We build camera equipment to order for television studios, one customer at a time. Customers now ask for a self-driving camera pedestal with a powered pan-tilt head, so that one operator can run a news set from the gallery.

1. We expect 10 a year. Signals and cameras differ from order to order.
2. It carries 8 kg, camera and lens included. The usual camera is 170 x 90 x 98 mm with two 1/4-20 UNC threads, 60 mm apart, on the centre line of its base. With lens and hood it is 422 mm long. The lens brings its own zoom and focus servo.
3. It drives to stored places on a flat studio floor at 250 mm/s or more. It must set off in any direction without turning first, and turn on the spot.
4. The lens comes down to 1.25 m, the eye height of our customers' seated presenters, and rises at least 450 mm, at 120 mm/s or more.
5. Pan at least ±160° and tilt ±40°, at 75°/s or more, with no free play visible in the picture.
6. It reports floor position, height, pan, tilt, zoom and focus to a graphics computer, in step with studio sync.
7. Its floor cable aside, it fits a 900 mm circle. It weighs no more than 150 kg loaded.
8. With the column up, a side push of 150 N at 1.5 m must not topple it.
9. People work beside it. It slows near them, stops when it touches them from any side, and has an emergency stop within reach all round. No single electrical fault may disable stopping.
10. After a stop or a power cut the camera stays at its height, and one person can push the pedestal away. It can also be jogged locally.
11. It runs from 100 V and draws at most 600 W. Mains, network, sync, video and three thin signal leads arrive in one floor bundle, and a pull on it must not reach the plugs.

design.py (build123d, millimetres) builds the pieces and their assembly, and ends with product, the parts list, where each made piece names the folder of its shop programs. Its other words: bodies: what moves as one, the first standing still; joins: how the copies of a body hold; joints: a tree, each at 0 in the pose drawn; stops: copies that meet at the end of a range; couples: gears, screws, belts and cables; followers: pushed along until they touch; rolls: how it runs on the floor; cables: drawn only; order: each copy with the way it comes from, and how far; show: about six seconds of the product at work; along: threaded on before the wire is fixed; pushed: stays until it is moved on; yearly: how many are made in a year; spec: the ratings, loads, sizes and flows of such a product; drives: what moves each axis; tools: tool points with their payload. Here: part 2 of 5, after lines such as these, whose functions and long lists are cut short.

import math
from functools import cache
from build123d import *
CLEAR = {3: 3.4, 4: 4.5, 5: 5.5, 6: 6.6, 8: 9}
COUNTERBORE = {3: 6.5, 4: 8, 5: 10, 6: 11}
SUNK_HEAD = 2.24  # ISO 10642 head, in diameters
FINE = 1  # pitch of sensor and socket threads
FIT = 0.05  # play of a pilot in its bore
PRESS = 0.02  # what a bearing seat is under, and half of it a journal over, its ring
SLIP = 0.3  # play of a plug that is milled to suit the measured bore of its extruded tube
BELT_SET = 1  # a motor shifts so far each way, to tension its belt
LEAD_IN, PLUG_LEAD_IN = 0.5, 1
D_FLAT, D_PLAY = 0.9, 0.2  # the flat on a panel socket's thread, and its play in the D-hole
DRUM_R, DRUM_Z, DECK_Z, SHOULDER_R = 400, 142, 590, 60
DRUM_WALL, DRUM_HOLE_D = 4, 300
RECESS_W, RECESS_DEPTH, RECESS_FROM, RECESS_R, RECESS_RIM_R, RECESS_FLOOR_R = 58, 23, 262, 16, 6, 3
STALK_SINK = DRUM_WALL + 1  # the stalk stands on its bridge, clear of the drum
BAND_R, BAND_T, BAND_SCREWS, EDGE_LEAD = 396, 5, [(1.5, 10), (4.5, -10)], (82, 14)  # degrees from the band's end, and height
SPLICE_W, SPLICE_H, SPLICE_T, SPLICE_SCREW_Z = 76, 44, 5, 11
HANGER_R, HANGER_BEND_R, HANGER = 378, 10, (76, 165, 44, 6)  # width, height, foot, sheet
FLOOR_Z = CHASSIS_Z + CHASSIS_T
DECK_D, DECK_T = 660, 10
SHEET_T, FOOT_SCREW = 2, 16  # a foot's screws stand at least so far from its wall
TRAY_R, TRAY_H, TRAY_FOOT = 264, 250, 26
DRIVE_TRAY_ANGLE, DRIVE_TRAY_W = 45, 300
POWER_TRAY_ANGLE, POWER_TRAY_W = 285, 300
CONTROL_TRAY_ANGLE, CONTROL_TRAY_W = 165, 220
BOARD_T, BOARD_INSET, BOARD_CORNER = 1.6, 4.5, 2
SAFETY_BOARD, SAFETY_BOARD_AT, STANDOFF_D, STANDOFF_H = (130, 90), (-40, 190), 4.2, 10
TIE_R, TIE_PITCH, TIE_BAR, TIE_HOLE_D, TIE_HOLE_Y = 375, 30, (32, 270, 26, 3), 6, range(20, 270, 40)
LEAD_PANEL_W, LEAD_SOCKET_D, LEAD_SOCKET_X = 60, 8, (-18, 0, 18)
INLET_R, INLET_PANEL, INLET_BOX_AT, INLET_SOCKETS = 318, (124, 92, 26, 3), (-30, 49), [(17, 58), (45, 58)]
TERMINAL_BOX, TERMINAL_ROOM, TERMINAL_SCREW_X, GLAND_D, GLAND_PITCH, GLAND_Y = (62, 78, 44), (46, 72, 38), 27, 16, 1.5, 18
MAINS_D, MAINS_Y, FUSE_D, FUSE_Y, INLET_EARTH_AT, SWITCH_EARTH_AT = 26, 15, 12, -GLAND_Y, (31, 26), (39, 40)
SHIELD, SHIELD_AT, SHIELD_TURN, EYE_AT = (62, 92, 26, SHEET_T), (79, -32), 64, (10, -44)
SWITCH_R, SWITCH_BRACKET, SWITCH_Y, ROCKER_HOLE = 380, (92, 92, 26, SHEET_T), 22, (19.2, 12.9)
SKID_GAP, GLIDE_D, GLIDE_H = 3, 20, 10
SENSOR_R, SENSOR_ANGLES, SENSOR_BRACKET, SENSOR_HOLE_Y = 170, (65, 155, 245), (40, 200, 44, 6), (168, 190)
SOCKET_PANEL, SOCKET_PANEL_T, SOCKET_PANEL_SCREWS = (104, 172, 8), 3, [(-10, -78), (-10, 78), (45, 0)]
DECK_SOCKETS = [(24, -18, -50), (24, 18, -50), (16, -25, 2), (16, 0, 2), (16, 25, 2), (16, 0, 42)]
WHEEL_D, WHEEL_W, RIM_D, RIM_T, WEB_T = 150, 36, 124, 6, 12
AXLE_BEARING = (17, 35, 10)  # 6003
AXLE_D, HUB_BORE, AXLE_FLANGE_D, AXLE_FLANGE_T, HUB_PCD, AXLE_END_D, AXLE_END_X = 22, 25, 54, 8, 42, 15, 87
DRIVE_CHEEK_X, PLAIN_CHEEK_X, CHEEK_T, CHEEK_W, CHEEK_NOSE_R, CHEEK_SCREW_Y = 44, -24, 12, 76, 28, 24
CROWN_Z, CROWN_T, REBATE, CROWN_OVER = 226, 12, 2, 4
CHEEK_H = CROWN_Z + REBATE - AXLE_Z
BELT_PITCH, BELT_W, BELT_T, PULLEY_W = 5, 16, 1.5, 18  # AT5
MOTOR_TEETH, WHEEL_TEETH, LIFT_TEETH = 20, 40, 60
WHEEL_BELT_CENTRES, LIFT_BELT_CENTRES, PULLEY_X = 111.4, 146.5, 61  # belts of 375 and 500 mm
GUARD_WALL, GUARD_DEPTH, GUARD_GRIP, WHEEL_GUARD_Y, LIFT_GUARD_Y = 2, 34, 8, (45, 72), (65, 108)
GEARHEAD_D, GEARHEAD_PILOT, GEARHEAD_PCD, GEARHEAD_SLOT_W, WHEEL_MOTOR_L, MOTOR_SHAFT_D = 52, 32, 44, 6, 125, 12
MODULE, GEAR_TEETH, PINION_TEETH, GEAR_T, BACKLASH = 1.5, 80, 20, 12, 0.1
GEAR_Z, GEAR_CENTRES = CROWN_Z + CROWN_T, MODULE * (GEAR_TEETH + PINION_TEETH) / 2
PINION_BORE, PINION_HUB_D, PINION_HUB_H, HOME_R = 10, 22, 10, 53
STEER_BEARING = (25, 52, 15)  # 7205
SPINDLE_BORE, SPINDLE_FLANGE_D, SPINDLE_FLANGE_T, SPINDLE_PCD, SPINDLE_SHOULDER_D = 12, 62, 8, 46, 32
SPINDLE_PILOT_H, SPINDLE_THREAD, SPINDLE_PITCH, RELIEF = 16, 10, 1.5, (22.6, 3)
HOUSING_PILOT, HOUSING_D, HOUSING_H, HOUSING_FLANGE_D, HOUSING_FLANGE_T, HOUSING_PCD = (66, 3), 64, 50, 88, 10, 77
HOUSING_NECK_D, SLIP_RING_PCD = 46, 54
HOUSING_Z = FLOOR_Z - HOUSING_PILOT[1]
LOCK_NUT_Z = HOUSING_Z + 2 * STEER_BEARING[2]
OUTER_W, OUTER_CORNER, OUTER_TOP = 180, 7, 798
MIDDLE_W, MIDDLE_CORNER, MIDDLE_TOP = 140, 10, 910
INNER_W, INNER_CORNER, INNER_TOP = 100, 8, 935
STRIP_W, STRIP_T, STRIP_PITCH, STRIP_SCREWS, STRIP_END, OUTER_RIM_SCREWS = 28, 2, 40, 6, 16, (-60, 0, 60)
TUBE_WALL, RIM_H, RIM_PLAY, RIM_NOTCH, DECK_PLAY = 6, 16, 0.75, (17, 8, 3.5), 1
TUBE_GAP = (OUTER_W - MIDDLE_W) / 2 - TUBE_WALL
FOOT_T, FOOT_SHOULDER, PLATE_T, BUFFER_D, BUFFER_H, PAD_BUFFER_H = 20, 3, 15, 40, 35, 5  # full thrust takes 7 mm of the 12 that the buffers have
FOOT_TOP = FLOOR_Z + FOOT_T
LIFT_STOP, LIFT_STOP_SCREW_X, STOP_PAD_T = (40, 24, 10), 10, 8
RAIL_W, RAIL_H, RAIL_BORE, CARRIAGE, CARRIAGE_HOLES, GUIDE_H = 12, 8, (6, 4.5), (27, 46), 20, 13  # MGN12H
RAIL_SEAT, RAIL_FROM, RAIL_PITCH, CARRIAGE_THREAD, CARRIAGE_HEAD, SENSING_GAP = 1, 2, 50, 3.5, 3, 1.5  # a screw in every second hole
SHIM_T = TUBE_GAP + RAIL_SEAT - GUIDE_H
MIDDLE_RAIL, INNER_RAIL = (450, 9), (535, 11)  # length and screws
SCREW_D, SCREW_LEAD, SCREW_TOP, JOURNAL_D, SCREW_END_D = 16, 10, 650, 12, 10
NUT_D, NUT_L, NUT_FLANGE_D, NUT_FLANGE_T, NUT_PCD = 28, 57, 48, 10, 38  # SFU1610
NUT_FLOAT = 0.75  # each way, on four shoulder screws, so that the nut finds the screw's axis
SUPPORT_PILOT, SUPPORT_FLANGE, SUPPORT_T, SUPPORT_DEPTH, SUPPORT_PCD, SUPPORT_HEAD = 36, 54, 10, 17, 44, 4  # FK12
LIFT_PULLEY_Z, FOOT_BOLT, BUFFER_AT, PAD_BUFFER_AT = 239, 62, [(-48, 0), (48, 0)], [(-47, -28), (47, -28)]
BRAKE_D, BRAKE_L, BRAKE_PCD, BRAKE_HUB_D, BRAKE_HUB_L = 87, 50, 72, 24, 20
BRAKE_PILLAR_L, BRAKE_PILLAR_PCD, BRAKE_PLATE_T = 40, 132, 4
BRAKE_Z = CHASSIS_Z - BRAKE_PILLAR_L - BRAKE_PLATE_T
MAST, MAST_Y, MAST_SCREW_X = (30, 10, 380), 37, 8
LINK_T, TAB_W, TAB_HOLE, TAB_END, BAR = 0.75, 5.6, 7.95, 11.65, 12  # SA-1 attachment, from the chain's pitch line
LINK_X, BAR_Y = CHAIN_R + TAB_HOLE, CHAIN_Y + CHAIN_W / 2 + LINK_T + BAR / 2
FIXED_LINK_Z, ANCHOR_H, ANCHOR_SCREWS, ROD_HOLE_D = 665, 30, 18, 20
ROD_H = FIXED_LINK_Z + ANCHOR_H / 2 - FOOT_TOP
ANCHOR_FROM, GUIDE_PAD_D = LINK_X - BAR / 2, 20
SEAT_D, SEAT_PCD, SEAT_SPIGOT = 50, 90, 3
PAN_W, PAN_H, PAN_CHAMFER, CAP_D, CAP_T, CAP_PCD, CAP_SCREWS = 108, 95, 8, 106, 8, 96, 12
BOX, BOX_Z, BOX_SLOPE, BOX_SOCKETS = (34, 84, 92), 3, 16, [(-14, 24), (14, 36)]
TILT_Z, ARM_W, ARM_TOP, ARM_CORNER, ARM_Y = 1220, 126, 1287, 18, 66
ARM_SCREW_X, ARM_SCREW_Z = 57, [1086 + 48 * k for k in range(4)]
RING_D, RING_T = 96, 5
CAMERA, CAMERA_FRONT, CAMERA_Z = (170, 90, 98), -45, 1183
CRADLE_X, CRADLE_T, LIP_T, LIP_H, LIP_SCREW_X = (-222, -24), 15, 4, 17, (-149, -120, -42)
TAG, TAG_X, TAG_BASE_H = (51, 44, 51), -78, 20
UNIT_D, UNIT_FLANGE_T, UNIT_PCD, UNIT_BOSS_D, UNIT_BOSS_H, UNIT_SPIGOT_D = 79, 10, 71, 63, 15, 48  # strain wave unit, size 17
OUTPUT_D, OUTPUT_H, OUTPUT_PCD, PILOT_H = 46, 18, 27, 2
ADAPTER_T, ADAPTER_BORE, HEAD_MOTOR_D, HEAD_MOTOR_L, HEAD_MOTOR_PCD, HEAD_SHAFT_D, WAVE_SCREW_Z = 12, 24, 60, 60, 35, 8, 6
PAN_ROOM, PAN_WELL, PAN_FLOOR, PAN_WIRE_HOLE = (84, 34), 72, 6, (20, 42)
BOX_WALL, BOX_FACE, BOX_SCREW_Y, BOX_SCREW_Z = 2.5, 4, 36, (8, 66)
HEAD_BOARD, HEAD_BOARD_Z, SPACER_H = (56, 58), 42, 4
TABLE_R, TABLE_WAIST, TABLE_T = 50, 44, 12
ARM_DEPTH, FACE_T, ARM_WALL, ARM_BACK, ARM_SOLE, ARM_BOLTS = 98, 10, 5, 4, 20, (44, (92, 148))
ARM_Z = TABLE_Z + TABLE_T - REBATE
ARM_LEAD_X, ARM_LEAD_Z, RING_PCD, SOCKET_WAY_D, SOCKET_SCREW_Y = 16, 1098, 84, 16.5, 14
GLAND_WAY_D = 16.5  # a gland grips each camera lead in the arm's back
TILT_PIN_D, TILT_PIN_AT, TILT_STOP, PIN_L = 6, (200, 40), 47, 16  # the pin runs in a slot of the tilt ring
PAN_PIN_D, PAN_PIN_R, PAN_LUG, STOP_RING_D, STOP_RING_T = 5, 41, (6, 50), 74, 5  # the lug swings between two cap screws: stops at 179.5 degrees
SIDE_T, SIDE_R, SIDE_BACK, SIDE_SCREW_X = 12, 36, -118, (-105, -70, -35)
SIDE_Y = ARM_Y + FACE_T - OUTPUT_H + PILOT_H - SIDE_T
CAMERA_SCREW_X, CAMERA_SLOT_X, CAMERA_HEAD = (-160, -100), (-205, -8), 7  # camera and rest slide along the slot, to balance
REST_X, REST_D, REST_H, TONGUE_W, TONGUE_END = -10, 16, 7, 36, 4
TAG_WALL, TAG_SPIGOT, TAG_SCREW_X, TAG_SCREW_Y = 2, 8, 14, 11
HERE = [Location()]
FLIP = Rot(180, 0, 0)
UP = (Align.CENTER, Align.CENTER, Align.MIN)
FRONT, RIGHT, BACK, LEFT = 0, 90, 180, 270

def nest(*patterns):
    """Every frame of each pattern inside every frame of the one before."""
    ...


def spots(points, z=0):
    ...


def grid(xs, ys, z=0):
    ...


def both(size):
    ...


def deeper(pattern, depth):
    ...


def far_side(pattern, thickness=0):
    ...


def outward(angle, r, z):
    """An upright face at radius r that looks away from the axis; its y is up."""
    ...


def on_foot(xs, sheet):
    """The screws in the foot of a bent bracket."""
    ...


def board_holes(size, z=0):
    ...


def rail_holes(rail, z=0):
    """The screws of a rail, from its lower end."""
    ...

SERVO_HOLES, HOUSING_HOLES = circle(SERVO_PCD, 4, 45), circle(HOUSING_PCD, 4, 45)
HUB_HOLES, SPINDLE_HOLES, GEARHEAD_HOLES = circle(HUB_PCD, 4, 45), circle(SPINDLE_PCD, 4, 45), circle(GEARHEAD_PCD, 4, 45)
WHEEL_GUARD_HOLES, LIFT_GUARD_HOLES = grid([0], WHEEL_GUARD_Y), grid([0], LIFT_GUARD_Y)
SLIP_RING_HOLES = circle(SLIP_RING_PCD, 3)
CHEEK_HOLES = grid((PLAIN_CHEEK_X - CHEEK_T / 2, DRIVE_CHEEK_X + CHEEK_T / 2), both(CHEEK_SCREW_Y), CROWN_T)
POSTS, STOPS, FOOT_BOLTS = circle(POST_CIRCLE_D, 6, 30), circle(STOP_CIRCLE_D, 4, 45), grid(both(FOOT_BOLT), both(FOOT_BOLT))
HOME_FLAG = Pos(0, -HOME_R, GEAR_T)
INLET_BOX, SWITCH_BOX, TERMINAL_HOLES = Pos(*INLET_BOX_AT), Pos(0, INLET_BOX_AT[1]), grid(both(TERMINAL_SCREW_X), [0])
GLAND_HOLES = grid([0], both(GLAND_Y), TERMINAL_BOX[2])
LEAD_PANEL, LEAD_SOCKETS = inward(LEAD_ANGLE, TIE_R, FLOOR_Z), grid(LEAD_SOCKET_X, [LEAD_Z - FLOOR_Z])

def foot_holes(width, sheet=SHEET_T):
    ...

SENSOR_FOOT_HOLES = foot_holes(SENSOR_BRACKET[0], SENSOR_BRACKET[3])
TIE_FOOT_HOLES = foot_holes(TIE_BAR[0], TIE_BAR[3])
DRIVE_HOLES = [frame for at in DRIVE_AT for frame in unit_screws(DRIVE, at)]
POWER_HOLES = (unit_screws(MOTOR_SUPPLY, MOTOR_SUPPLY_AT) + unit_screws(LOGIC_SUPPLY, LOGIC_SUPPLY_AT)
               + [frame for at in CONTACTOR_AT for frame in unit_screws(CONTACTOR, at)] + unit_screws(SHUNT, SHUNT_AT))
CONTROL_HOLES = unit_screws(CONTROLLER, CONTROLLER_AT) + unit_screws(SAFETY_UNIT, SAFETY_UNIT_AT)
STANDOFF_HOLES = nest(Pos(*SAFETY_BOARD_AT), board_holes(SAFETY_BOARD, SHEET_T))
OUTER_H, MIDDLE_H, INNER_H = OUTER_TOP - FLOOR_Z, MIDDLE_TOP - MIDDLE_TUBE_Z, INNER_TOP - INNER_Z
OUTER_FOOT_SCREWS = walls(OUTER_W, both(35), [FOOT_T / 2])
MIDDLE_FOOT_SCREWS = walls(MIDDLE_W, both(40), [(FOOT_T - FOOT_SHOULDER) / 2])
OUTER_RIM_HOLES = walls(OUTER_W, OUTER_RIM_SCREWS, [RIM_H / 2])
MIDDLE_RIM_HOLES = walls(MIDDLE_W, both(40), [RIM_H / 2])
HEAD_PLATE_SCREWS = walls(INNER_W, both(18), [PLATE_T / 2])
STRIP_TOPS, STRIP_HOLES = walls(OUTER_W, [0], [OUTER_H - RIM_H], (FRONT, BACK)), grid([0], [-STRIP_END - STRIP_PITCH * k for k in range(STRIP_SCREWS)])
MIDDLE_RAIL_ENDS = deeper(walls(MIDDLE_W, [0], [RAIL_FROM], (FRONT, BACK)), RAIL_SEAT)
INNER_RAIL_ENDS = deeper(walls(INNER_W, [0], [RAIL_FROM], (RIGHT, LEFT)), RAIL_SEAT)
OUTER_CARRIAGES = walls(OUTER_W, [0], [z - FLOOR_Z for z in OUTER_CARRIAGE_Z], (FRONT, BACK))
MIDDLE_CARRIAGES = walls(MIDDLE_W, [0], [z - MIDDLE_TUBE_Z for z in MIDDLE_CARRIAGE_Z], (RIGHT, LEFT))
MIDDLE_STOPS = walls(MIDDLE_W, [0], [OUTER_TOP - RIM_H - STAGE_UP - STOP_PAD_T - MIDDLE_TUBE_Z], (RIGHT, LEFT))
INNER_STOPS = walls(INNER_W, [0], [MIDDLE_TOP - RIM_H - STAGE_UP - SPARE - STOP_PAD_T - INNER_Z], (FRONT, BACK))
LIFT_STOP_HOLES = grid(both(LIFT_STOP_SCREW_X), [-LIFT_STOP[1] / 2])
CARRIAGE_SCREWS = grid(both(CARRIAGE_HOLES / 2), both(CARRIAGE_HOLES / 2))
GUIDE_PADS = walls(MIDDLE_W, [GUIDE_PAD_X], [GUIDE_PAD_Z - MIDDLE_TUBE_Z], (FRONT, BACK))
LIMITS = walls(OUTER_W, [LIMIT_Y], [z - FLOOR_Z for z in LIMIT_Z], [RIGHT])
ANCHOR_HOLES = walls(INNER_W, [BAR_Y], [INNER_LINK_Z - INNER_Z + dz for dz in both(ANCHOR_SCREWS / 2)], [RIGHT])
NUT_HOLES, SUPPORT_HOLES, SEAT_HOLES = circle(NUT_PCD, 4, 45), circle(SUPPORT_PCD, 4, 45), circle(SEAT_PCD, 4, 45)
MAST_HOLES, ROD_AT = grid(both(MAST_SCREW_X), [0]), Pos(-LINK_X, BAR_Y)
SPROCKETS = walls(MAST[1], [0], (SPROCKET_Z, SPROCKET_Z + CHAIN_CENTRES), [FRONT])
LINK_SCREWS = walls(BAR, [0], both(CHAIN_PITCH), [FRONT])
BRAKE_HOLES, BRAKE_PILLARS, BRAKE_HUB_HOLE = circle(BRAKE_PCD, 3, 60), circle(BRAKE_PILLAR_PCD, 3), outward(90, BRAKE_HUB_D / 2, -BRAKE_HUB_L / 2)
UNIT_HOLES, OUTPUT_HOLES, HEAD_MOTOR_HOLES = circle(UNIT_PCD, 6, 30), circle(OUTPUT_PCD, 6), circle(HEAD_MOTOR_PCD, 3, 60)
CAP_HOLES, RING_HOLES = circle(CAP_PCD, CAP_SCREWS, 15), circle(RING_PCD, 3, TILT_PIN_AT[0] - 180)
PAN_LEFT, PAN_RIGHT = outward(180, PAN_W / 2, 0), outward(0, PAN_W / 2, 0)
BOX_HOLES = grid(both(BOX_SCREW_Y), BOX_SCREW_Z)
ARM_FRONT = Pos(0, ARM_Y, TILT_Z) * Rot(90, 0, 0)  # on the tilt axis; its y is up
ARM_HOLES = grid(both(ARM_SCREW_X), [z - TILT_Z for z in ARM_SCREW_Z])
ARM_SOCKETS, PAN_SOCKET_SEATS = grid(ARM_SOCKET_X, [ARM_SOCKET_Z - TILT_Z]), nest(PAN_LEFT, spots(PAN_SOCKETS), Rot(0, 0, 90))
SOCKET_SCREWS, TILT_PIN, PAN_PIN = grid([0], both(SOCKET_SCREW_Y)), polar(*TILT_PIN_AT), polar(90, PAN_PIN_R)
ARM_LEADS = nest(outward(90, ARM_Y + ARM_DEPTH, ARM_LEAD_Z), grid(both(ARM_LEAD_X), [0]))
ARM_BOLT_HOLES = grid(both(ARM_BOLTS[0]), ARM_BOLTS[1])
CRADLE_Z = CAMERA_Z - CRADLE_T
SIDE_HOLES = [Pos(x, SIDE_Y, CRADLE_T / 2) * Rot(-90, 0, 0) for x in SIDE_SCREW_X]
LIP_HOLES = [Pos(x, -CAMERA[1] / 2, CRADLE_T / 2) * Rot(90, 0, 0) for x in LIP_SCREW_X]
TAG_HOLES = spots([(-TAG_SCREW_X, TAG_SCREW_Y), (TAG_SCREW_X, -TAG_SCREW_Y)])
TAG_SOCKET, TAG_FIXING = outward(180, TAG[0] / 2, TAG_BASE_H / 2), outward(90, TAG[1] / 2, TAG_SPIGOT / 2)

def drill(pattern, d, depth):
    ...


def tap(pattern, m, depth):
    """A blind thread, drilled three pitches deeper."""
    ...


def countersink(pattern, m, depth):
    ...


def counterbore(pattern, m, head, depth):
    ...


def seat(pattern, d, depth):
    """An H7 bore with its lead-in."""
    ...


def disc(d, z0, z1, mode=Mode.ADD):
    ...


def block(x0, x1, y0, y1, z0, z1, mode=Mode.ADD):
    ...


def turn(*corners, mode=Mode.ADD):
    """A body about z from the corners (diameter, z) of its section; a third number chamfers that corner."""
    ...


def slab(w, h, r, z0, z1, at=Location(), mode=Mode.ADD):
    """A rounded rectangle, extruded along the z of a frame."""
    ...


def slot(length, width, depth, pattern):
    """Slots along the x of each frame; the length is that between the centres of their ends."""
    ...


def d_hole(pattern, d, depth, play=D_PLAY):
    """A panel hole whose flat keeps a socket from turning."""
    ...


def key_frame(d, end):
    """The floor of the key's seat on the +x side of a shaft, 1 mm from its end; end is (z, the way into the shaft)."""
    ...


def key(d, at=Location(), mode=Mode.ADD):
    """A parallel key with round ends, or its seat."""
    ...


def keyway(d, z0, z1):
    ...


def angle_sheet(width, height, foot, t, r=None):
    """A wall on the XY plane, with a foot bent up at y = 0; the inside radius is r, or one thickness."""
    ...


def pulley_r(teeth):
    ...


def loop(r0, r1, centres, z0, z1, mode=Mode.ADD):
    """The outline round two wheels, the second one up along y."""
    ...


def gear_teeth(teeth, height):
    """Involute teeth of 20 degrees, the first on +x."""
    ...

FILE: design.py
@cache
def make_socket_panel():
    t = SOCKET_PANEL_T
    with BuildPart() as panel:
        slab(*SOCKET_PANEL, 0, t)
        for d, x, y in DECK_SOCKETS:
            d_hole([Pos(x, y, t)], d, t)
        drill(spots(SOCKET_PANEL_SCREWS, t), CLEAR[4], t)
    return panel.part


def tray(width, unit_holes):
    angle_sheet(width, TRAY_H, TRAY_FOOT, SHEET_T)
    drill(foot_holes(width) + on_foot([0], SHEET_T), CLEAR[5], SHEET_T)
    drill(unit_holes, CLEAR[4], SHEET_T)


@cache
def make_drive_tray():
    with BuildPart() as sheet:
        tray(DRIVE_TRAY_W, DRIVE_HOLES)
    return sheet.part


@cache
def make_power_tray():
    with BuildPart() as sheet:
        tray(POWER_TRAY_W, POWER_HOLES)
    return sheet.part


@cache
def make_control_tray():
    with BuildPart() as sheet:
        tray(CONTROL_TRAY_W, CONTROL_HOLES)
        drill(STANDOFF_HOLES, STANDOFF_D, SHEET_T)
    return sheet.part


def tie_bar(width):
    """An upright to which the ring main is tied."""
    t = TIE_BAR[3]
    angle_sheet(width, *TIE_BAR[1:])
    drill(TIE_FOOT_HOLES, CLEAR[5], t)
    drill(grid([0], TIE_HOLE_Y, t), TIE_HOLE_D, t)


@cache
def make_tie_bar():
    with BuildPart() as bar:
        tie_bar(TIE_BAR[0])
    return bar.part


@cache
def make_lead_panel():
    with BuildPart() as panel:
        tie_bar(LEAD_PANEL_W)
        d_hole(far_side(LEAD_SOCKETS), LEAD_SOCKET_D, TIE_BAR[3])
    return panel.part


@cache
def make_inlet_panel():
    width, _, _, t = INLET_PANEL
    with BuildPart() as panel:
        angle_sheet(*INLET_PANEL)
        drill(foot_holes(width, t) + [Pos(*INLET_EARTH_AT, t)], CLEAR[5], t)
        drill(far_side(nest(INLET_BOX, TERMINAL_HOLES)), CLEAR[4], t)
        d_hole(far_side(spots(INLET_SOCKETS)), 16, t)
        d_hole(far_side([INLET_BOX * Pos(0, MAINS_Y)]), MAINS_D, t)
        d_hole(far_side([INLET_BOX * Pos(0, FUSE_Y)]), FUSE_D, t)
    return panel.part


@cache
def make_terminal_box():
    # Shuts in the mains terminals behind the inlet and behind the switch; its open side is z = 0
    with BuildPart() as box:
        slab(*TERMINAL_BOX[:2], 3, 0, TERMINAL_BOX[2])
        slab(*TERMINAL_ROOM[:2], 8, 0, TERMINAL_ROOM[2], mode=Mode.SUBTRACT)
        tap(far_side(TERMINAL_HOLES), 4, 12)
        drill(GLAND_HOLES, GLAND_D, TERMINAL_BOX[2] - TERMINAL_ROOM[2])
    return box.part


@cache
def make_gear_shield():
    # Shuts the way from the inlet window to the nearest steering gear
    with BuildPart() as shield:
        angle_sheet(*SHIELD)
        drill(foot_holes(SHIELD[0]), CLEAR[5], SHEET_T)
    return shield.part


@cache
def make_switch_bracket():
    with BuildPart() as bracket:
        angle_sheet(*SWITCH_BRACKET)
        drill(foot_holes(SWITCH_BRACKET[0]) + [Pos(*SWITCH_EARTH_AT, SHEET_T)], CLEAR[5], SHEET_T)
        drill(far_side(nest(SWITCH_BOX, TERMINAL_HOLES)), CLEAR[4], SHEET_T)
        with Locations((0, SWITCH_Y, 0)):
            Box(*ROCKER_HOLE, SHEET_T, align=UP, mode=Mode.SUBTRACT)
    return bracket.part


@cache
def make_sensor_bracket():
    t = SENSOR_BRACKET[3]
    with BuildPart() as bracket:
        angle_sheet(*SENSOR_BRACKET, HANGER_BEND_R)
        drill(SENSOR_FOOT_HOLES, CLEAR[6], t)
        drill(grid([0], SENSOR_HOLE_Y, t), CLEAR[4], t)
    return bracket.part


def bare_board(size):
    slab(*size, BOARD_CORNER, 0, BOARD_T)
    drill(board_holes(size, BOARD_T), 3.2, BOARD_T)


@cache
def make_safety_board():
    with BuildPart() as board:
        bare_board(SAFETY_BOARD)
    return board.part


@cache
def make_head_board():
    with BuildPart() as board:
        bare_board(HEAD_BOARD)
    return board.part


# ---------------------------------------------------------------- wheel module
@cache
def make_crown():
    left, right = PLAIN_CHEEK_X - CHEEK_T - CROWN_OVER, DRIVE_CHEEK_X + CHEEK_T + CROWN_OVER
    with BuildPart() as crown:
        slab(right - left, CHEEK_W, 3, 0, CROWN_T, Pos((left + right) / 2, 0))
        for x0, x1 in ((left, PLAIN_CHEEK_X), (DRIVE_CHEEK_X, right)):
            block(x0, x1, -CHEEK_W / 2, CHEEK_W / 2, 0, REBATE, Mode.SUBTRACT)
        seat([Pos(0, 0, CROWN_T)], STEER_BEARING[0], CROWN_T)
        drill(nest(Pos(0, 0, CROWN_T), SPINDLE_HOLES), 5, CROWN_T)
        counterbore(CHEEK_HOLES, 6, 6.5, CROWN_T)
    return crown.part


def cheek():
    """A fork cheek under its inner face, about the axle; y is up."""
    half = CHEEK_W / 2
    with BuildSketch() as outline:
        with BuildLine():
            Polyline((-CHEEK_NOSE_R, 0), (-half, WHEEL_D / 2), (-half, CHEEK_H), (half, CHEEK_H), (half, WHEEL_D / 2), (CHEEK_NOSE_R, 0))
            CenterArc((0, 0), CHEEK_NOSE_R, 180, 180)
        make_face()
    extrude(outline.sketch, CHEEK_T, dir=(0, 0, -1))
    seat(HERE, AXLE_BEARING[1] - PRESS, AXLE_BEARING[2])
    drill(HERE, AXLE_BEARING[1] - 4, CHEEK_T)
    tap([Pos(x, CHEEK_H, -CHEEK_T / 2) * Rot(-90, 0, 0) for x in both(CHEEK_SCREW_Y)], 6, 15)


@cache
def make_drive_cheek():
    motor = Pos(0, WHEEL_BELT_CENTRES)
    with BuildPart() as plate:
        cheek()
        drill([motor], GEARHEAD_PILOT + 2 * BELT_SET, SERVO_PILOT_H + 0.5)
        drill([motor], MOTOR_SHAFT_D + 8, CHEEK_T)
        slot(2 * BELT_SET, GEARHEAD_SLOT_W, CHEEK_T, [motor * Pos(hole.position) * Rot(0, 0, 90) for hole in GEARHEAD_HOLES])
        drill(WHEEL_GUARD_HOLES, 4, CHEEK_T)
    return plate.part


@cache
def make_plain_cheek():
    with BuildPart() as plate:
        cheek()
        drill([Pos(0, WHEEL_BELT_CENTRES)], GEARHEAD_D + 4, CHEEK_T)
    return plate.part


@cache
def make_axle():
    journal, width = AXLE_BEARING[0] + PRESS / 2, AXLE_BEARING[2]
    start, hub, c = PLAIN_CHEEK_X - width, WEB_T / 2, LEAD_IN
    with BuildPart() as axle:
        turn((0, start), (journal, start, c), (journal, PLAIN_CHEEK_X), (AXLE_D, PLAIN_CHEEK_X, c), (AXLE_D, -hub),
             (HUB_BORE - FIT, -hub, c), (HUB_BORE - FIT, hub), (AXLE_FLANGE_D, hub, c), (AXLE_FLANGE_D, hub + AXLE_FLANGE_T, c),
             (AXLE_D, hub + AXLE_FLANGE_T), (AXLE_D, DRIVE_CHEEK_X, c), (journal, DRIVE_CHEEK_X), (journal, DRIVE_CHEEK_X + width, c),
             (AXLE_END_D - FIT, DRIVE_CHEEK_X + width), (AXLE_END_D - FIT, AXLE_END_X, c), (0, AXLE_END_X))
        drill(nest(Pos(0, 0, hub + AXLE_FLANGE_T), HUB_HOLES), 5, AXLE_FLANGE_T)
        key(AXLE_END_D, key_frame(AXLE_END_D, (AXLE_END_X, -1)), Mode.SUBTRACT)
    return axle.part


@cache
def make_hub():
    rim, web, inside, c = WHEEL_W / 2, WEB_T / 2, RIM_D - 2 * RIM_T, LEAD_IN
    with BuildPart() as hub:
        turn((HUB_BORE, -web, c), (inside, -web), (inside, -rim, c), (RIM_D, -rim, 1), (RIM_D, rim, 1),
             (inside, rim, c), (inside, web), (HUB_BORE, web, c))
        drill(nest(Pos(0, 0, web), HUB_HOLES), CLEAR[5], WEB_T)
    return hub.part


def belt_guard(teeth, motor_r, centres, holes):
    """A cap over a belt drive, open at z = 0, with its screws between the belt's runs."""
    wheel_r = pulley_r(teeth) + BELT_T + 2
    loop(wheel_r + GUARD_WALL, motor_r + GUARD_WALL, centres, 0, GUARD_DEPTH)
    loop(wheel_r, motor_r, centres, 0, GUARD_DEPTH - GUARD_WALL, Mode.SUBTRACT)
    with Locations(*holes):
        Cylinder(COUNTERBORE[4] / 2 + GUARD_WALL, GUARD_DEPTH, align=UP)
    counterbore(deeper(holes, -GUARD_DEPTH), 4, GUARD_DEPTH - GUARD_GRIP, GUARD_DEPTH)


@cache
def make_wheel_guard():
    with BuildPart() as guard:
        belt_guard(WHEEL_TEETH, GEARHEAD_PCD / 2 + 6, WHEEL_BELT_CENTRES, WHEEL_GUARD_HOLES)
    return guard.part


@cache
def make_lift_guard():
    with BuildPart() as guard:
        belt_guard(LIFT_TEETH, pulley_r(MOTOR_TEETH) + 6, LIFT_BELT_CENTRES, LIFT_GUARD_HOLES)
        drill([Pos(0, 0, GUARD_DEPTH)], SCREW_END_D + 6, GUARD_WALL)
    return guard.part


@cache
def make_spindle():
    # z = 0 is the face on the gear; the thread takes a self-locking bearing nut M25 x 1.5
    d, c = STEER_BEARING[0], LEAD_IN
    shoulder, nut = HOUSING_Z - GEAR_Z - GEAR_T, LOCK_NUT_Z - GEAR_Z - GEAR_T
    with BuildPart() as spindle:
        turn((SPINDLE_BORE, -SPINDLE_PILOT_H, c), (d - FIT, -SPINDLE_PILOT_H, c), (d - FIT, 0), (SPINDLE_FLANGE_D, 0, c),
             (SPINDLE_FLANGE_D, SPINDLE_FLANGE_T, c), (SPINDLE_SHOULDER_D, SPINDLE_FLANGE_T), (SPINDLE_SHOULDER_D, shoulder, c), (d, shoulder),
             (d, nut - RELIEF[1]), (RELIEF[0], nut - RELIEF[1]), (RELIEF[0], nut), (d, nut),
             (d, nut + SPINDLE_THREAD, 1), (SPINDLE_BORE, nut + SPINDLE_THREAD, c))
        countersink(nest(Pos(0, 0, SPINDLE_FLANGE_T), SPINDLE_HOLES), 5, SPINDLE_FLANGE_T)
    return spindle.part


@cache
def make_steering_housing():
    (pilot, step), bore, width, c = HOUSING_PILOT, STEER_BEARING[1] - PRESS, STEER_BEARING[2], LEAD_IN
    flange = step + HOUSING_FLANGE_T
    with BuildPart() as housing:
        turn((bore, 0, c), (pilot - FIT, 0, c), (pilot - FIT, step), (HOUSING_FLANGE_D, step, c), (HOUSING_FLANGE_D, flange, c),
             (HOUSING_D, flange), (HOUSING_D, HOUSING_H, c), (HOUSING_NECK_D, HOUSING_H, c), (HOUSING_NECK_D, 2 * width), (bore, 2 * width))
        drill(nest(Pos(0, 0, flange), HOUSING_HOLES), CLEAR[5], HOUSING_FLANGE_T)
        tap(nest(Pos(0, 0, HOUSING_H), SLIP_RING_HOLES), 3, 7)
    return housing.part


@cache
def make_steering_gear():
    top = Pos(0, 0, GEAR_T)
    with BuildPart() as gear:
        gear_teeth(GEAR_TEETH, GEAR_T)
        seat([top], STEER_BEARING[0], GEAR_T)
        drill(nest(top, SPINDLE_HOLES), CLEAR[5], GEAR_T)
        drill([HOME_FLAG], CLEAR[5], GEAR_T)
    return gear.part


@cache
def make_steering_pinion():
    top = GEAR_T + PINION_HUB_H
    with BuildPart() as pinion:
        gear_teeth(PINION_TEETH, GEAR_T)
        turn((0, GEAR_T), (PINION_HUB_D + 2, GEAR_T), (PINION_HUB_D, GEAR_T + 1), (PINION_HUB_D, top, LEAD_IN), (0, top))
        seat([Pos(0, 0, top)], PINION_BORE, top)
        keyway(PINION_BORE, 0, top)
        drill([outward(90, PINION_HUB_D / 2, GEAR_T + PINION_HUB_H / 2)], 4, PINION_HUB_D / 2)
    return pinion.part


# ---------------------------------------------------------------- column
def square_tube(width, corner, height):
    slab(width, width, corner, 0, height)
    slab(width - 2 * TUBE_WALL, width - 2 * TUBE_WALL, corner - TUBE_WALL, 0, height, mode=Mode.SUBTRACT)


def rail_seats(ends, rail):
    """A milled bed for each rail, open at the tube's lower end; its sides line the rail up."""
    slot(rail[0] + RAIL_W, RAIL_W + FIT, RAIL_SEAT, nest(ends, Pos(0, (rail[0] - RAIL_W) / 2, RAIL_SEAT) * Rot(0, 0, 90)))
    drill(nest(ends, rail_holes(rail)), 3, TUBE_WALL)


def tube_plug(part, width, corner, z0, z1):
    """What is pushed into the end of a tube, from z0 to its lead-in at z1."""
    side = width - 2 * TUBE_WALL - SLIP
    slab(side, side, corner - TUBE_WALL + 1, *sorted((z0, z1)))
    chamfer(part.faces().sort_by(Axis.Z)[-1 if z1 > z0 else 0].edges(), PLUG_LEAD_IN)


def rim_opening(width, corner, turned):
    """The way for the next tube and its two rails."""
    notch_w, notch_depth, notch_r = RIM_NOTCH
    slab(width + 2 * RIM_PLAY, width + 2 * RIM_PLAY, corner + RIM_PLAY, 0, RIM_H, mode=Mode.SUBTRACT)
    slab(notch_w, width + 2 * notch_depth, notch_r, 0, RIM_H, Rot(0, 0, turned), Mode.SUBTRACT)


def in_plug(pattern):
    return deeper(pattern, TUBE_WALL + SLIP / 2)


@cache
def make_outer_tube():
    with BuildPart() as tube:
        square_tube(OUTER_W, OUTER_CORNER, OUTER_H)
        drill(OUTER_FOOT_SCREWS, CLEAR[5], TUBE_WALL)
        counterbore(nest(OUTER_CARRIAGES, CARRIAGE_SCREWS), 3, CARRIAGE_HEAD, TUBE_WALL)
        drill(nest(STRIP_TOPS, STRIP_HOLES), 4, TUBE_WALL)
        countersink(nest(Pos(0, 0, OUTER_H - RIM_H), OUTER_RIM_HOLES), 4, TUBE_WALL)
        drill(LIMITS, 8, TUBE_WALL)
    return tube.part


@cache
def make_middle_tube():
    with BuildPart() as tube:
        square_tube(MIDDLE_W, MIDDLE_CORNER, MIDDLE_H)
        rail_seats(MIDDLE_RAIL_ENDS, MIDDLE_RAIL)
        counterbore(nest(MIDDLE_CARRIAGES, CARRIAGE_SCREWS), 3, CARRIAGE_HEAD, TUBE_WALL)
        drill(nest(MIDDLE_STOPS, LIFT_STOP_HOLES), 5, TUBE_WALL)
        countersink(MIDDLE_FOOT_SCREWS + GUIDE_PADS + nest(Pos(0, 0, MIDDLE_H - RIM_H), MIDDLE_RIM_HOLES), 4, TUBE_WALL)
    return tube.part


@cache
def make_inner_tube():
    with BuildPart() as tube:
        square_tube(INNER_W, INNER_CORNER, INNER_H)
        rail_seats(INNER_RAIL_ENDS, INNER_RAIL)
        drill(nest(INNER_STOPS, LIFT_STOP_HOLES), 5, TUBE_WALL)
        countersink(ANCHOR_HOLES + nest(Pos(0, 0, INNER_H - PLATE_T), HEAD_PLATE_SCREWS), 4, TUBE_WALL)
    return tube.part


@cache
def make_outer_rim():
    with BuildPart() as rim:
        tube_plug(rim, OUTER_W, OUTER_CORNER, RIM_H, 0)
        rim_opening(MIDDLE_W, MIDDLE_CORNER, FRONT)
        tap(in_plug(OUTER_RIM_HOLES), 4, 7.5)
    return rim.part


@cache
def make_middle_rim():
    with BuildPart() as rim:
        tube_plug(rim, MIDDLE_W, MIDDLE_CORNER, RIM_H, 0)
        rim_opening(INNER_W, INNER_CORNER, RIGHT)
        tap(in_plug(MIDDLE_RIM_HOLES), 4, 7.5)
    return rim.part


@cache
def make_rail_strip():
    # Covers the screws of two carriages
    length = STRIP_PITCH * (STRIP_SCREWS - 1) + 2 * STRIP_END
    with BuildPart() as strip:
        slab(STRIP_W, length, 1, 0, STRIP_T, Pos(0, -length / 2))
        drill(deeper(STRIP_HOLES, -STRIP_T), CLEAR[4], STRIP_T)
    return strip.part


@cache
def make_lift_stop():
    # Carries the pad that meets a rim at the top of the stroke; y = 0 is its top
    width, height, t = LIFT_STOP
    with BuildPart() as stop:
        block(-width / 2, width / 2, -height, 0, 0, t)
        countersink(deeper(LIFT_STOP_HOLES, -t), 5, t)
    return stop.part


@cache
def make_lift_stop_pad():
    with BuildPart() as pad:
        slab(LIFT_STOP[0], LIFT_STOP[2] - 1, 1, 0, STOP_PAD_T)
    return pad.part


@cache
def make_brake_plate():
    # Holds the screw's brake under the belt guard
    top = Pos(0, 0, BRAKE_PLATE_T)
    with BuildPart() as plate:
        disc(BRAKE_PILLAR_PCD + 16, 0, BRAKE_PLATE_T)
        drill([top], BRAKE_HUB_D + 4, BRAKE_PLATE_T)
        drill(nest(top, BRAKE_HOLES), CLEAR[4], BRAKE_PLATE_T)
        drill(nest(top, BRAKE_PILLARS), CLEAR[5], BRAKE_PLATE_T)
    return plate.part


@cache
def make_column_foot():
    # Seats the screw's bearing unit
    top = Pos(0, 0, FOOT_T)
    with BuildPart() as foot:
        tube_plug(foot, OUTER_W, OUTER_CORNER, 0, FOOT_T)
        seat([top], SUPPORT_PILOT, FOOT_T)
        drill(nest(top, FOOT_BOLTS), 8, FOOT_T)
        drill(nest(top, SUPPORT_HOLES), 4, FOOT_T)
        drill(spots(BUFFER_AT, FOOT_T), 8, FOOT_T)
        counterbore(far_side([ROD_AT]), 6, 7, FOOT_T)
        tap(in_plug(OUTER_FOOT_SCREWS), 5, 14)
    return foot.part


@cache
def make_middle_foot():
    # Rides on the ball nut's flange, and carries the tube on its shoulder and the chain mast
    top = Pos(0, 0, FOOT_T)
    with BuildPart() as foot:
        slab(MIDDLE_W, MIDDLE_W, MIDDLE_CORNER, 0, FOOT_SHOULDER)
        tube_plug(foot, MIDDLE_W, MIDDLE_CORNER, FOOT_SHOULDER, FOOT_T)
        drill([top], NUT_D + 2 * NUT_FLOAT + 0.5, FOOT_T)
        tap(far_side(NUT_HOLES), 3, 9)
        drill(nest(top * Pos(0, MAST_Y), MAST_HOLES), CLEAR[5], FOOT_T)
        drill([top * ROD_AT], ROD_HOLE_D, FOOT_T)
        tap(nest(Pos(0, 0, FOOT_SHOULDER), in_plug(MIDDLE_FOOT_SCREWS)), 4, 12)
    return foot.part


@cache
def make_head_plate():
    # The head's seat: four M8 on a 90 mm circle and a 50 H7 bore
    with BuildPart() as plate:
        tube_plug(plate, INNER_W, INNER_CORNER, PLATE_T, 0)
        seat([Pos(0, 0, PLATE_T)], SEAT_D, PLATE_T)
        drill(far_side(SEAT_HOLES), CLEAR[8], PLATE_T)
        tap(in_plug(HEAD_PLATE_SCREWS), 4, 12)
    return plate.part


@cache
def make_guide_pad():
    # Steadies the inner tube across its rails
    height = TUBE_GAP - 0.5
    with BuildPart() as pad:
        turn((4, 0), (GUIDE_PAD_D, 0, LEAD_IN), (GUIDE_PAD_D, height, 1.5), (4, height))
    return pad.part


@cache
def make_carriage_shim():
    # Its sheet is picked from 0.5 to 3.5 mm, with screws to suit, for the gap at the one spot where its carriage stays
    with BuildPart() as shim:
        slab(*CARRIAGE, 1, 0, SHIM_T)
        drill(deeper(CARRIAGE_SCREWS, -SHIM_T), CLEAR[3], SHIM_T)
    return shim.part


@cache
def make_chain_mast():
    # Carries both sprockets
    with BuildPart() as mast:
        Box(*MAST, align=UP)
        tap(far_side(MAST_HOLES), 5, 12)
        drill(SPROCKETS, 6, MAST[1])
    return mast.part


@cache
def make_anchor_rod():
    # Ties one run of the chain to the base
    with BuildPart() as rod:
        Box(BAR, BAR, ROD_H, align=UP)
        tap([FLIP], 6, 14)
        drill(nest(Pos(0, 0, FIXED_LINK_Z - FOOT_TOP), LINK_SCREWS), 3, BAR)
    return rod.part


@cache
def make_chain_anchor():
    # Ties the other run to the inner tube
    wall = INNER_W / 2 - TUBE_WALL
    with BuildPart() as anchor:
        block(ANCHOR_FROM, wall, -BAR / 2, BAR / 2, -ANCHOR_H / 2, ANCHOR_H / 2)
        drill(nest(Pos(LINK_X, 0), LINK_SCREWS), 3, BAR)
        tap([outward(0, wall, z) for z in both(ANCHOR_SCREWS / 2)], 4, 11.5)
    return anchor.part

# ---------------------------------------------------------------- head
@cache
def make_pan_housing():
    top = Pos(0, 0, PAN_H)
    with BuildPart() as housing:
        Box(PAN_W, PAN_W, PAN_H, align=UP)
        chamfer(housing.edges().filter_by(Axis.Z), PAN_CHAMFER)
        turn((0, 0), (SEAT_D - FIT, 0), (SEAT_D - FIT, -SEAT_SPIGOT, LEAD_IN), (0, -SEAT_SPIGOT))
        seat([top], *PAN_ROOM)
        drill([top], PAN_WELL, PAN_H - PAN_FLOOR)
        tap(nest(top, CAP_HOLES), 4, 10)
        tap(far_side(SEAT_HOLES), 8, 17)
        drill(PAN_SOCKET_SEATS, SOCKET_WAY_D, PAN_W / 2 - PAN_WELL / 4)
        tap(nest(PAN_SOCKET_SEATS, SOCKET_SCREWS), 3, 7)
        drill([PAN_RIGHT * Pos(0, PAN_WIRE_HOLE[1])], PAN_WIRE_HOLE[0], 22)
        tap(nest(PAN_RIGHT, BOX_HOLES + nest(Pos(0, HEAD_BOARD_Z), board_holes(HEAD_BOARD))), 3, 7.5)
    return housing.part


@cache
def make_pan_cap():
    c, top = LEAD_IN, Pos(0, 0, CAP_T)
    with BuildPart() as cap:
        turn((UNIT_BOSS_D, -PILOT_H, c), (PAN_ROOM[0] - FIT, -PILOT_H, c), (PAN_ROOM[0] - FIT, 0), (CAP_D, 0, c),
             (CAP_D, CAP_T, c), (UNIT_BOSS_D, CAP_T, c))
        drill(nest(top, CAP_HOLES), CLEAR[4], CAP_T)
        drill(nest(top, UNIT_HOLES), 4, CAP_T + PILOT_H)
    return cap.part


@cache
def make_stop_ring():
    # Lies loose round the gear unit; the table's pin takes its lug along to a cap screw, which leaves the pan its whole turn
    width, reach = PAN_LUG
    with BuildPart() as ring:
        disc(STOP_RING_D, 0, STOP_RING_T)
        block(-width / 2, width / 2, -reach, 0, 0, STOP_RING_T)
        disc(UNIT_BOSS_D + 0.4, 0, STOP_RING_T, Mode.SUBTRACT)
    return ring.part


@cache
def make_motor_adapter():
    # Between strain wave unit and motor; the radial hole lets the key reach the wave generator
    c = LEAD_IN
    with BuildPart() as adapter:
        turn((ADAPTER_BORE, -ADAPTER_T, c), (UNIT_D, -ADAPTER_T, c), (UNIT_D, 0, c), (UNIT_SPIGOT_D, 0, c),
             (UNIT_SPIGOT_D, -PILOT_H), (ADAPTER_BORE, -PILOT_H))
        drill(UNIT_HOLES, CLEAR[4], ADAPTER_T)
        countersink(deeper(HEAD_MOTOR_HOLES, PILOT_H), 3, ADAPTER_T)
        drill([outward(0, UNIT_D / 2, -WAVE_SCREW_Z)], CLEAR[4], UNIT_D / 2)
    return adapter.part


@cache
def make_plug_box():
    # Its open side lies on the pan housing at z = 0; y is up
    depth, width, height = BOX

    def shell(inset, face):
        with BuildSketch(Plane.YZ) as side:
            with BuildLine():
                Polyline((BOX_Z + inset, 0), (BOX_Z + height - inset, 0), (BOX_Z + height - inset, depth - BOX_SLOPE - face / 2),
                         (BOX_Z + height - BOX_SLOPE - inset, depth - face), (BOX_Z + inset, depth - face), close=True)
            make_face()
        return side.sketch

    outside, room = shell(0, 0), shell(BOX_WALL, BOX_FACE)
    with BuildPart() as box:
        extrude(outside, width / 2, both=True)
        fillet([e for e in box.edges() if e.center().Z > 1], 2)
        extrude(room, width / 2 - BOX_WALL, both=True, mode=Mode.SUBTRACT)
        with Locations(*BOX_HOLES):
            Box(9, 9, depth - BOX_FACE, align=UP)
        counterbore(deeper(BOX_HOLES, -depth), 3, depth - 10, depth)
        d_hole(spots(BOX_SOCKETS, depth), 16, BOX_FACE, 2 * D_PLAY)
    return box.part


def output_seat(face, depth):
    """The register and screws for the output flange of a strain wave unit."""
    seat([face], OUTPUT_D, PILOT_H)
    counterbore(far_side(nest(face, OUTPUT_HOLES), depth), 5, 5.5, depth)


@cache
def make_pan_table():
    half, back = ARM_W / 2, ARM_Y + ARM_DEPTH
    with BuildPart() as table:
        with BuildSketch() as outline:
            with BuildLine():
                right = [(TABLE_R, 0), (TABLE_R, TABLE_WAIST), (half, ARM_Y), (half, back)]
                Polyline(*right, *((-x, y) for x, y in reversed(right)))
                CenterArc((0, 0), TABLE_R, 180, 180)
            make_face()
            fillet(outline.vertices().group_by(Axis.Y)[-1], 2)
            fillet(outline.vertices().filter_by_position(Axis.Y, TABLE_WAIST - 1, TABLE_WAIST + 1), 12)
        extrude(amount=TABLE_T)
        block(-half, half, ARM_Y, back, TABLE_T - REBATE, TABLE_T, Mode.SUBTRACT)
        output_seat(FLIP, TABLE_T)
        counterbore(far_side(ARM_BOLT_HOLES), 6, 6.5, TABLE_T)
        drill(far_side([PAN_PIN]), PAN_PIN_D - PRESS, TABLE_T)
    return table.part


def arm_outline(z0, z1):
    """The arm about the tilt axis; y is up, and z points to the camera."""
    with BuildSketch(Plane.XY.offset(z0)) as outline:
        with Locations((0, (ARM_TOP + ARM_Z) / 2 - TILT_Z)):
            Rectangle(ARM_W, ARM_TOP - ARM_Z)
        fillet(outline.vertices().group_by(Axis.Y)[-1], ARM_CORNER)
    extrude(outline.sketch, z1 - z0)


@cache
def make_tilt_arm():
    # A tub with bays between the lands for the face's screws
    low, high, floor = ARM_Z + ARM_SOLE - TILT_Z, ARM_TOP - ARM_WALL - TILT_Z, ARM_BACK - ARM_DEPTH
    rows = [z - TILT_Z for z in ARM_SCREW_Z]
    bays = [(a + 6, b - 6) for a, b in zip(rows, rows[1:])] + [(rows[-1] + 6, high)]
    with BuildPart() as arm:
        arm_outline(-ARM_DEPTH, -FACE_T)
        slab(2 * (ARM_SCREW_X - 6), high - low - 10, 13, floor, -FACE_T, Pos(0, (low + high) / 2 - 5), Mode.SUBTRACT)
        for y0, y1 in bays:
            slab(ARM_W - 2 * ARM_WALL, y1 - y0, 13, floor, -FACE_T, Pos(0, (y0 + y1) / 2), Mode.SUBTRACT)
        tap(deeper(ARM_HOLES, FACE_T), 4, 12)
        tap(nest(ARM_FRONT.inverse() * Pos(0, 0, ARM_Z), far_side(ARM_BOLT_HOLES)), 6, 14)
        drill(nest(ARM_FRONT.inverse(), ARM_LEADS), GLAND_WAY_D, ARM_BACK)
    return arm.part


@cache
def make_arm_face():
    with BuildPart() as face:
        arm_outline(-FACE_T, 0)
        seat(far_side(HERE, FACE_T), UNIT_BOSS_D, FACE_T)
        countersink(ARM_HOLES, 4, FACE_T)
        drill(UNIT_HOLES, 4, FACE_T)
        drill(RING_HOLES, 3, FACE_T)
        drill(ARM_SOCKETS, SOCKET_WAY_D, FACE_T)
        drill(nest(ARM_SOCKETS, SOCKET_SCREWS), 3, FACE_T)
    return face.part


@cache
def make_tilt_ring():
    with BuildPart() as ring:
        turn((UNIT_BOSS_D + 0.4, 0, LEAD_IN), (RING_D, 0), (RING_D, RING_T, 1), (UNIT_BOSS_D + 0.4, RING_T))
        countersink(deeper(RING_HOLES, -RING_T), 3, RING_T)
        with BuildSketch() as way:
            SlotArc(CenterArc((0, 0), TILT_PIN_AT[1], TILT_PIN_AT[0] - TILT_STOP + 0.4, 2 * TILT_STOP - 0.8, mode=Mode.PRIVATE), TILT_PIN_D + 0.6)
        extrude(way.sketch, RING_T, mode=Mode.SUBTRACT)
    return ring.part


@cache
def make_cradle_side():
    # About the tilt axis, from the face on the cradle plate (z = 0) back to the arm; y is up
    low, high = CRADLE_Z - 3 - TILT_Z, CAMERA_Z + 3 - TILT_Z
    reach = math.radians(20)
    with BuildPart() as side:
        with BuildSketch() as outline:
            with BuildLine():
                start, end = ((SIDE_R * math.sin(a), SIDE_R * math.cos(a)) for a in (-reach, math.pi - 2 * reach))
                Polyline(start, (SIDE_BACK, high), (SIDE_BACK, low), (CRADLE_X[1], low), end)
                ThreePointArc(start, (SIDE_R, 0), end)
            make_face()
            fillet(outline.vertices().group_by(Axis.X)[0], 3)
        extrude(amount=SIDE_T, dir=(0, 0, -1))
        output_seat(Pos(0, 0, -SIDE_T) * FLIP, SIDE_T)
        counterbore(far_side(grid(SIDE_SCREW_X, [CRADLE_Z + CRADLE_T / 2 - TILT_Z]), SIDE_T), 5, 5.5, SIDE_T)
        drill([TILT_PIN], TILT_PIN_D - PRESS, SIDE_T)
    return side.part


@cache
def make_cradle_plate():
    (x0, x1), near, (start, end) = CRADLE_X, -CAMERA[1] / 2, CAMERA_SLOT_X
    under = far_side([Pos((start + end) / 2, 0)])
    with BuildPart() as plate:
        with BuildSketch() as outline:
            with Locations(((x0 + x1) / 2, (near + SIDE_Y) / 2)):
                RectangleRounded(x1 - x0, SIDE_Y - near, 3)
            with Locations((x1, 0)):  # a tongue for the lens rest
                RectangleRounded(2 * (TONGUE_END - x1), TONGUE_W, 8)
            fillet([v for v in outline.vertices() if abs(v.X - x1) < 0.1 and abs(v.Y) < TONGUE_W], 8)
        extrude(amount=CRADLE_T)
        slot(end - start, CLEAR[6], CRADLE_T, under)  # for 1/4-20 UNC camera screws to ISO 1222
        slot(end - start, COUNTERBORE[6], CAMERA_HEAD, under)
        tap(SIDE_HOLES, 5, 15)
        tap(LIP_HOLES, 4, 10)
    return plate.part


@cache
def make_cradle_lip():
    x0, x1 = CRADLE_X
    with BuildPart() as lip:
        slab(x1 - x0 - 6, LIP_H, 2, 0, LIP_T, Pos((x0 + x1) / 2, LIP_H / 2))
        drill(grid(LIP_SCREW_X, [CRADLE_T / 2], LIP_T), CLEAR[4], LIP_T)
    return lip.part


@cache
def make_tag_base():
    top, inset = TAG_BASE_H + TAG_SPIGOT, TAG_WALL + 0.3
    with BuildPart() as base:
        slab(*TAG[:2], 2, 0, TAG_BASE_H)
        slab(TAG[0] - 2 * inset, TAG[1] - 2 * inset, 2, TAG_BASE_H, top)
        counterbore(deeper(TAG_HOLES, -top), 3, top / 2, top)
        tap(deeper([Pos(0, 0, TAG_BASE_H) * TAG_FIXING], inset), 3, 5)
        drill([Pos(0, 0, top)], 8, 7)  # for the tally lamp
        drill([Pos(0, 0, top)], 8 - FINE, top)
        drill([TAG_SOCKET], 8, 9)
        drill([TAG_SOCKET], 8 - FINE, TAG[0] / 2 - 1)
    return base.part


@cache
def make_tag():
    with BuildPart() as tag:
        slab(*TAG[:2], 2, 0, TAG[2])
        fillet(tag.faces().sort_by(Axis.Z)[-1].edges(), 1)
        slab(TAG[0] - 2 * TAG_WALL, TAG[1] - 2 * TAG_WALL, 1, 0, TAG[2] - TAG_WALL, mode=Mode.SUBTRACT)
        drill([TAG_FIXING], CLEAR[3], TAG_WALL)
    return tag.part


# ---------------------------------------------------------------- standard fasteners
CAP, BUTTON, SUNK, GRUB = "ISO4762", "ISO7380", "ISO10642", "ISO4026"
HEAD_D = {CAP: {3: 5.5, 4: 7, 5: 8.5, 6: 10, 6.35: 9.5, 8: 13}, BUTTON: {3: 5.7, 4: 7.6, 5: 9.5, 6: 10.5}}
KEY = {CAP: {3: 2.5, 4: 3, 5: 4, 6: 5, 6.35: 4.76, 8: 6}, GRUB: {3: 1.5, 4: 2}}
SMALL_KEY = {3: 2, 4: 2.5, 5: 3, 6: 4, 8: 5}
CAMERA_THREAD, CAMERA_SCREW_L, CAMERA_THREAD_DEPTH = 6.35, 12.7, 6  # 1/4-20 UNC x 1/2, which stands 4.7 mm out of the plate


def hexagon(across_flats, z0, z1, mode=Mode.ADD):
    with BuildSketch(Plane.XY.offset(z0)) as outline:
        RegularPolygon(across_flats / 2, 6, major_radius=False)
    extrude(outline.sketch, z1 - z0, mode=mode)


@cache
def make_screw(standard, m, length):
    tip = [(0, -length), (m, -length, 0.1 * m)]
    with BuildPart() as screw:
        if standard == CAP:
            top = m
            turn(*tip, (m, 0), (HEAD_D[CAP][m], 0), (HEAD_D[CAP][m], top, 0.09 * m), (0, top))
        elif standard == BUTTON:
            top, head = 0.55 * m, HEAD_D[BUTTON][m]
            turn(*tip, (m, 0), (head, 0), (head, 0.08 * m), (0.85 * head, 0.3 * m), (0.55 * head, top), (0, top))
        elif standard == SUNK:
            top = 0
            turn(*tip, (m, -(SUNK_HEAD - 1) * m / 2), (SUNK_HEAD * m, 0), (0, 0))
        else:
            top = 0
            turn(*tip, (m, 0), (0, 0))
        hexagon(KEY.get(standard, SMALL_KEY)[m], top - 0.45 * m, top, Mode.SUBTRACT)
    return screw.part


@cache
def make_shoulder_screw():
    """ISO 7379 4 x 10; z = 0 is the end of the shoulder, which leaves the nut's flange 0.1 mm."""
    head = NUT_FLANGE_T + 0.1
    with BuildPart() as screw:
        turn((0, -7), (3, -7, 0.3), (3, 0), (4, 0), (4, head), (7, head), (7, head + 3, 0.3), (0, head + 3))
        hexagon(2, head + 1, head + 3, Mode.SUBTRACT)
    return screw.part


@cache
def make_dowel(d):
    with BuildPart() as dowel:
        turn((0, 0), (d, 0, d / 10), (d, PIN_L, d / 10), (0, PIN_L))
    return dowel.part


@cache
def make_nut(m, across_flats, height):
    with BuildPart() as nut:
        hexagon(across_flats, 0, height)
        disc(m, 0, height, Mode.SUBTRACT)
    return nut.part


@cache
def make_stop_nut():
    """ISO 7040 M5."""
    with BuildPart() as nut:
        hexagon(8, 0, 4.7)
        turn((0, 4.7), (7.5, 4.7), (6.4, 6.2), (0, 6.2))
        disc(5, 0, 6.2, Mode.SUBTRACT)
    return nut.part


@cache
def make_sleeve(d, bore, length):
    """Washers, spacers, standoffs and cable ties."""
    with BuildPart() as sleeve:
        turn((bore, 0), (d, 0), (d, length), (bore, length))
    return sleeve.part


@cache
def make_clinch_nut():
    with BuildPart() as nut:
        turn((5, -0.9), (6.4, -0.9), (6.4, 0), (8.7, 0), (8.7, 2), (5, 2))
    return nut.part


@cache
def make_lock_nut(m, d, height):
    with BuildPart() as nut:
        turn((m, 0), (d - 6, 0), (d, 1.5), (d, height), (m, height))
        with PolarLocations(d / 2, 4):
            Box(3, d / 8, height, align=UP, mode=Mode.SUBTRACT)
    return nut.part


@cache
def make_pillar(length):
    with BuildPart() as pillar:
        hexagon(8, 0, length)
        disc(5, -6, 0)
        disc(5, length - 10, length, Mode.SUBTRACT)
    return pillar.part


@cache
def make_rubber_mount():
    with BuildPart() as mount:
        turn((0, -6), (5, -6), (5, 0), (16, 0), (16, MOUNT_L, 2), (5, MOUNT_L), (5, MOUNT_L - 7), (0, MOUNT_L - 7))
    return mount.part


@cache
def make_glide():
    with BuildPart() as glide:
        turn((0, -16), (8, -16), (8, 0), (GLIDE_D, 0), (GLIDE_D, GLIDE_H, 3), (0, GLIDE_H))
    return glide.part


@cache
def make_gland():
    with BuildPart() as gland:
        turn((8, -8), (GLAND_D, -8), (GLAND_D, 0), (15.2, 0), (15.2, 5.5), (21.2, 5.5), (21.2, 25, 3), (8, 25))
        hexagon(19, 0, 3.5)
        disc(8, 0, 3.5, Mode.SUBTRACT)
    return gland.part


@cache
def make_buffer():
    with BuildPart() as buffer:
        turn((0, -18), (8, -18), (8, 0), (BUFFER_D, 0), (BUFFER_D, BUFFER_H, 2), (0, BUFFER_H))
    return buffer.part


@cache
def make_pad_buffer():
    with BuildPart() as buffer:
        turn((0, 0), (12, 0), (10.1, -PAD_BUFFER_H), (0, -PAD_BUFFER_H))
    return buffer.part


@cache
def make_grommet(d, wall):
    with BuildPart() as grommet:
        turn((d - 4, 1.5), (d + 5, 1.5, 0.5), (d + 5, 0), (d, 0), (d, -wall), (d + 3, -wall), (d + 3, -wall - 1.5), (d - 4, -wall - 1.5))
    return grommet.part


@cache
def make_cable_eye():
    """DIN 580 M8."""
    with BuildPart() as eye:
        turn((0, -13), (8, -13), (8, 0), (20, 0), (20, 3), (12, 6), (0, 6))
        with Locations((0, 0, EYE_REACH)):
            Torus(EYE_R, 4, rotation=(90, 0, 0))
    return eye.part


# ---------------------------------------------------------------- bought drive parts
MOUNT_L, SPLICE_SPACER_L = DRUM_R - DRUM_WALL - HANGER_R, BAND_R - BAND_T - SPLICE_T - HANGER_R
BRIDGE_SPACER_L = RECESS_DEPTH + STALK_SINK - DRUM_WALL - DECK_T
EYE_REACH, EYE_R = 18.5, 14
PULLEY_HUB_END, PULLEY_SCREW_Z, SERVO_PILOT_H, SHAFT_INSIDE = 26, 22.5, 3, 20
WHEEL_SHAFT_L, STEER_SHAFT_L, LIFT_SHAFT_L = AXLE_END_X - DRIVE_CHEEK_X, FLOOR_Z - GEAR_Z - 1, FLOOR_Z - LIFT_PULLEY_Z + 1
SLIP_RING_H = 40
HEAD_MOTOR_Z = -UNIT_FLANGE_T - ADAPTER_T
HEAD_FLAT = HEAD_SHAFT_D / 2 - 0.5
SCREW_END_Z = BRAKE_Z - BRAKE_HUB_L - FOOT_TOP - SUPPORT_T
SCREW_KEYS = [key_frame(SCREW_END_D, (z, 1)) for z in (LIFT_PULLEY_Z - 4 - FOOT_TOP - SUPPORT_T, SCREW_END_Z)]  # for pulley and brake


@cache
def make_inner_ring(bore, outside, width):
    return make_sleeve(bore + 0.32 * (outside - bore), bore, width)


@cache
def make_outer_ring(bore, outside, width):
    inside = bore + 0.32 * (outside - bore) + 0.5
    with BuildPart() as ring:
        turn((inside, 0), (outside, 0, 0.3), (outside, width, 0.3), (inside, width))
    return ring.part


@cache
def make_tyre():
    half = WHEEL_W / 2
    with BuildPart() as tyre:
        turn((RIM_D + 0.1, -half), (WHEEL_D, -half), (WHEEL_D, half), (RIM_D + 0.1, half))
        fillet([e for e in tyre.edges().filter_by(GeomType.CIRCLE) if e.radius > WHEEL_D / 2 - 1], 9)
    return tyre.part
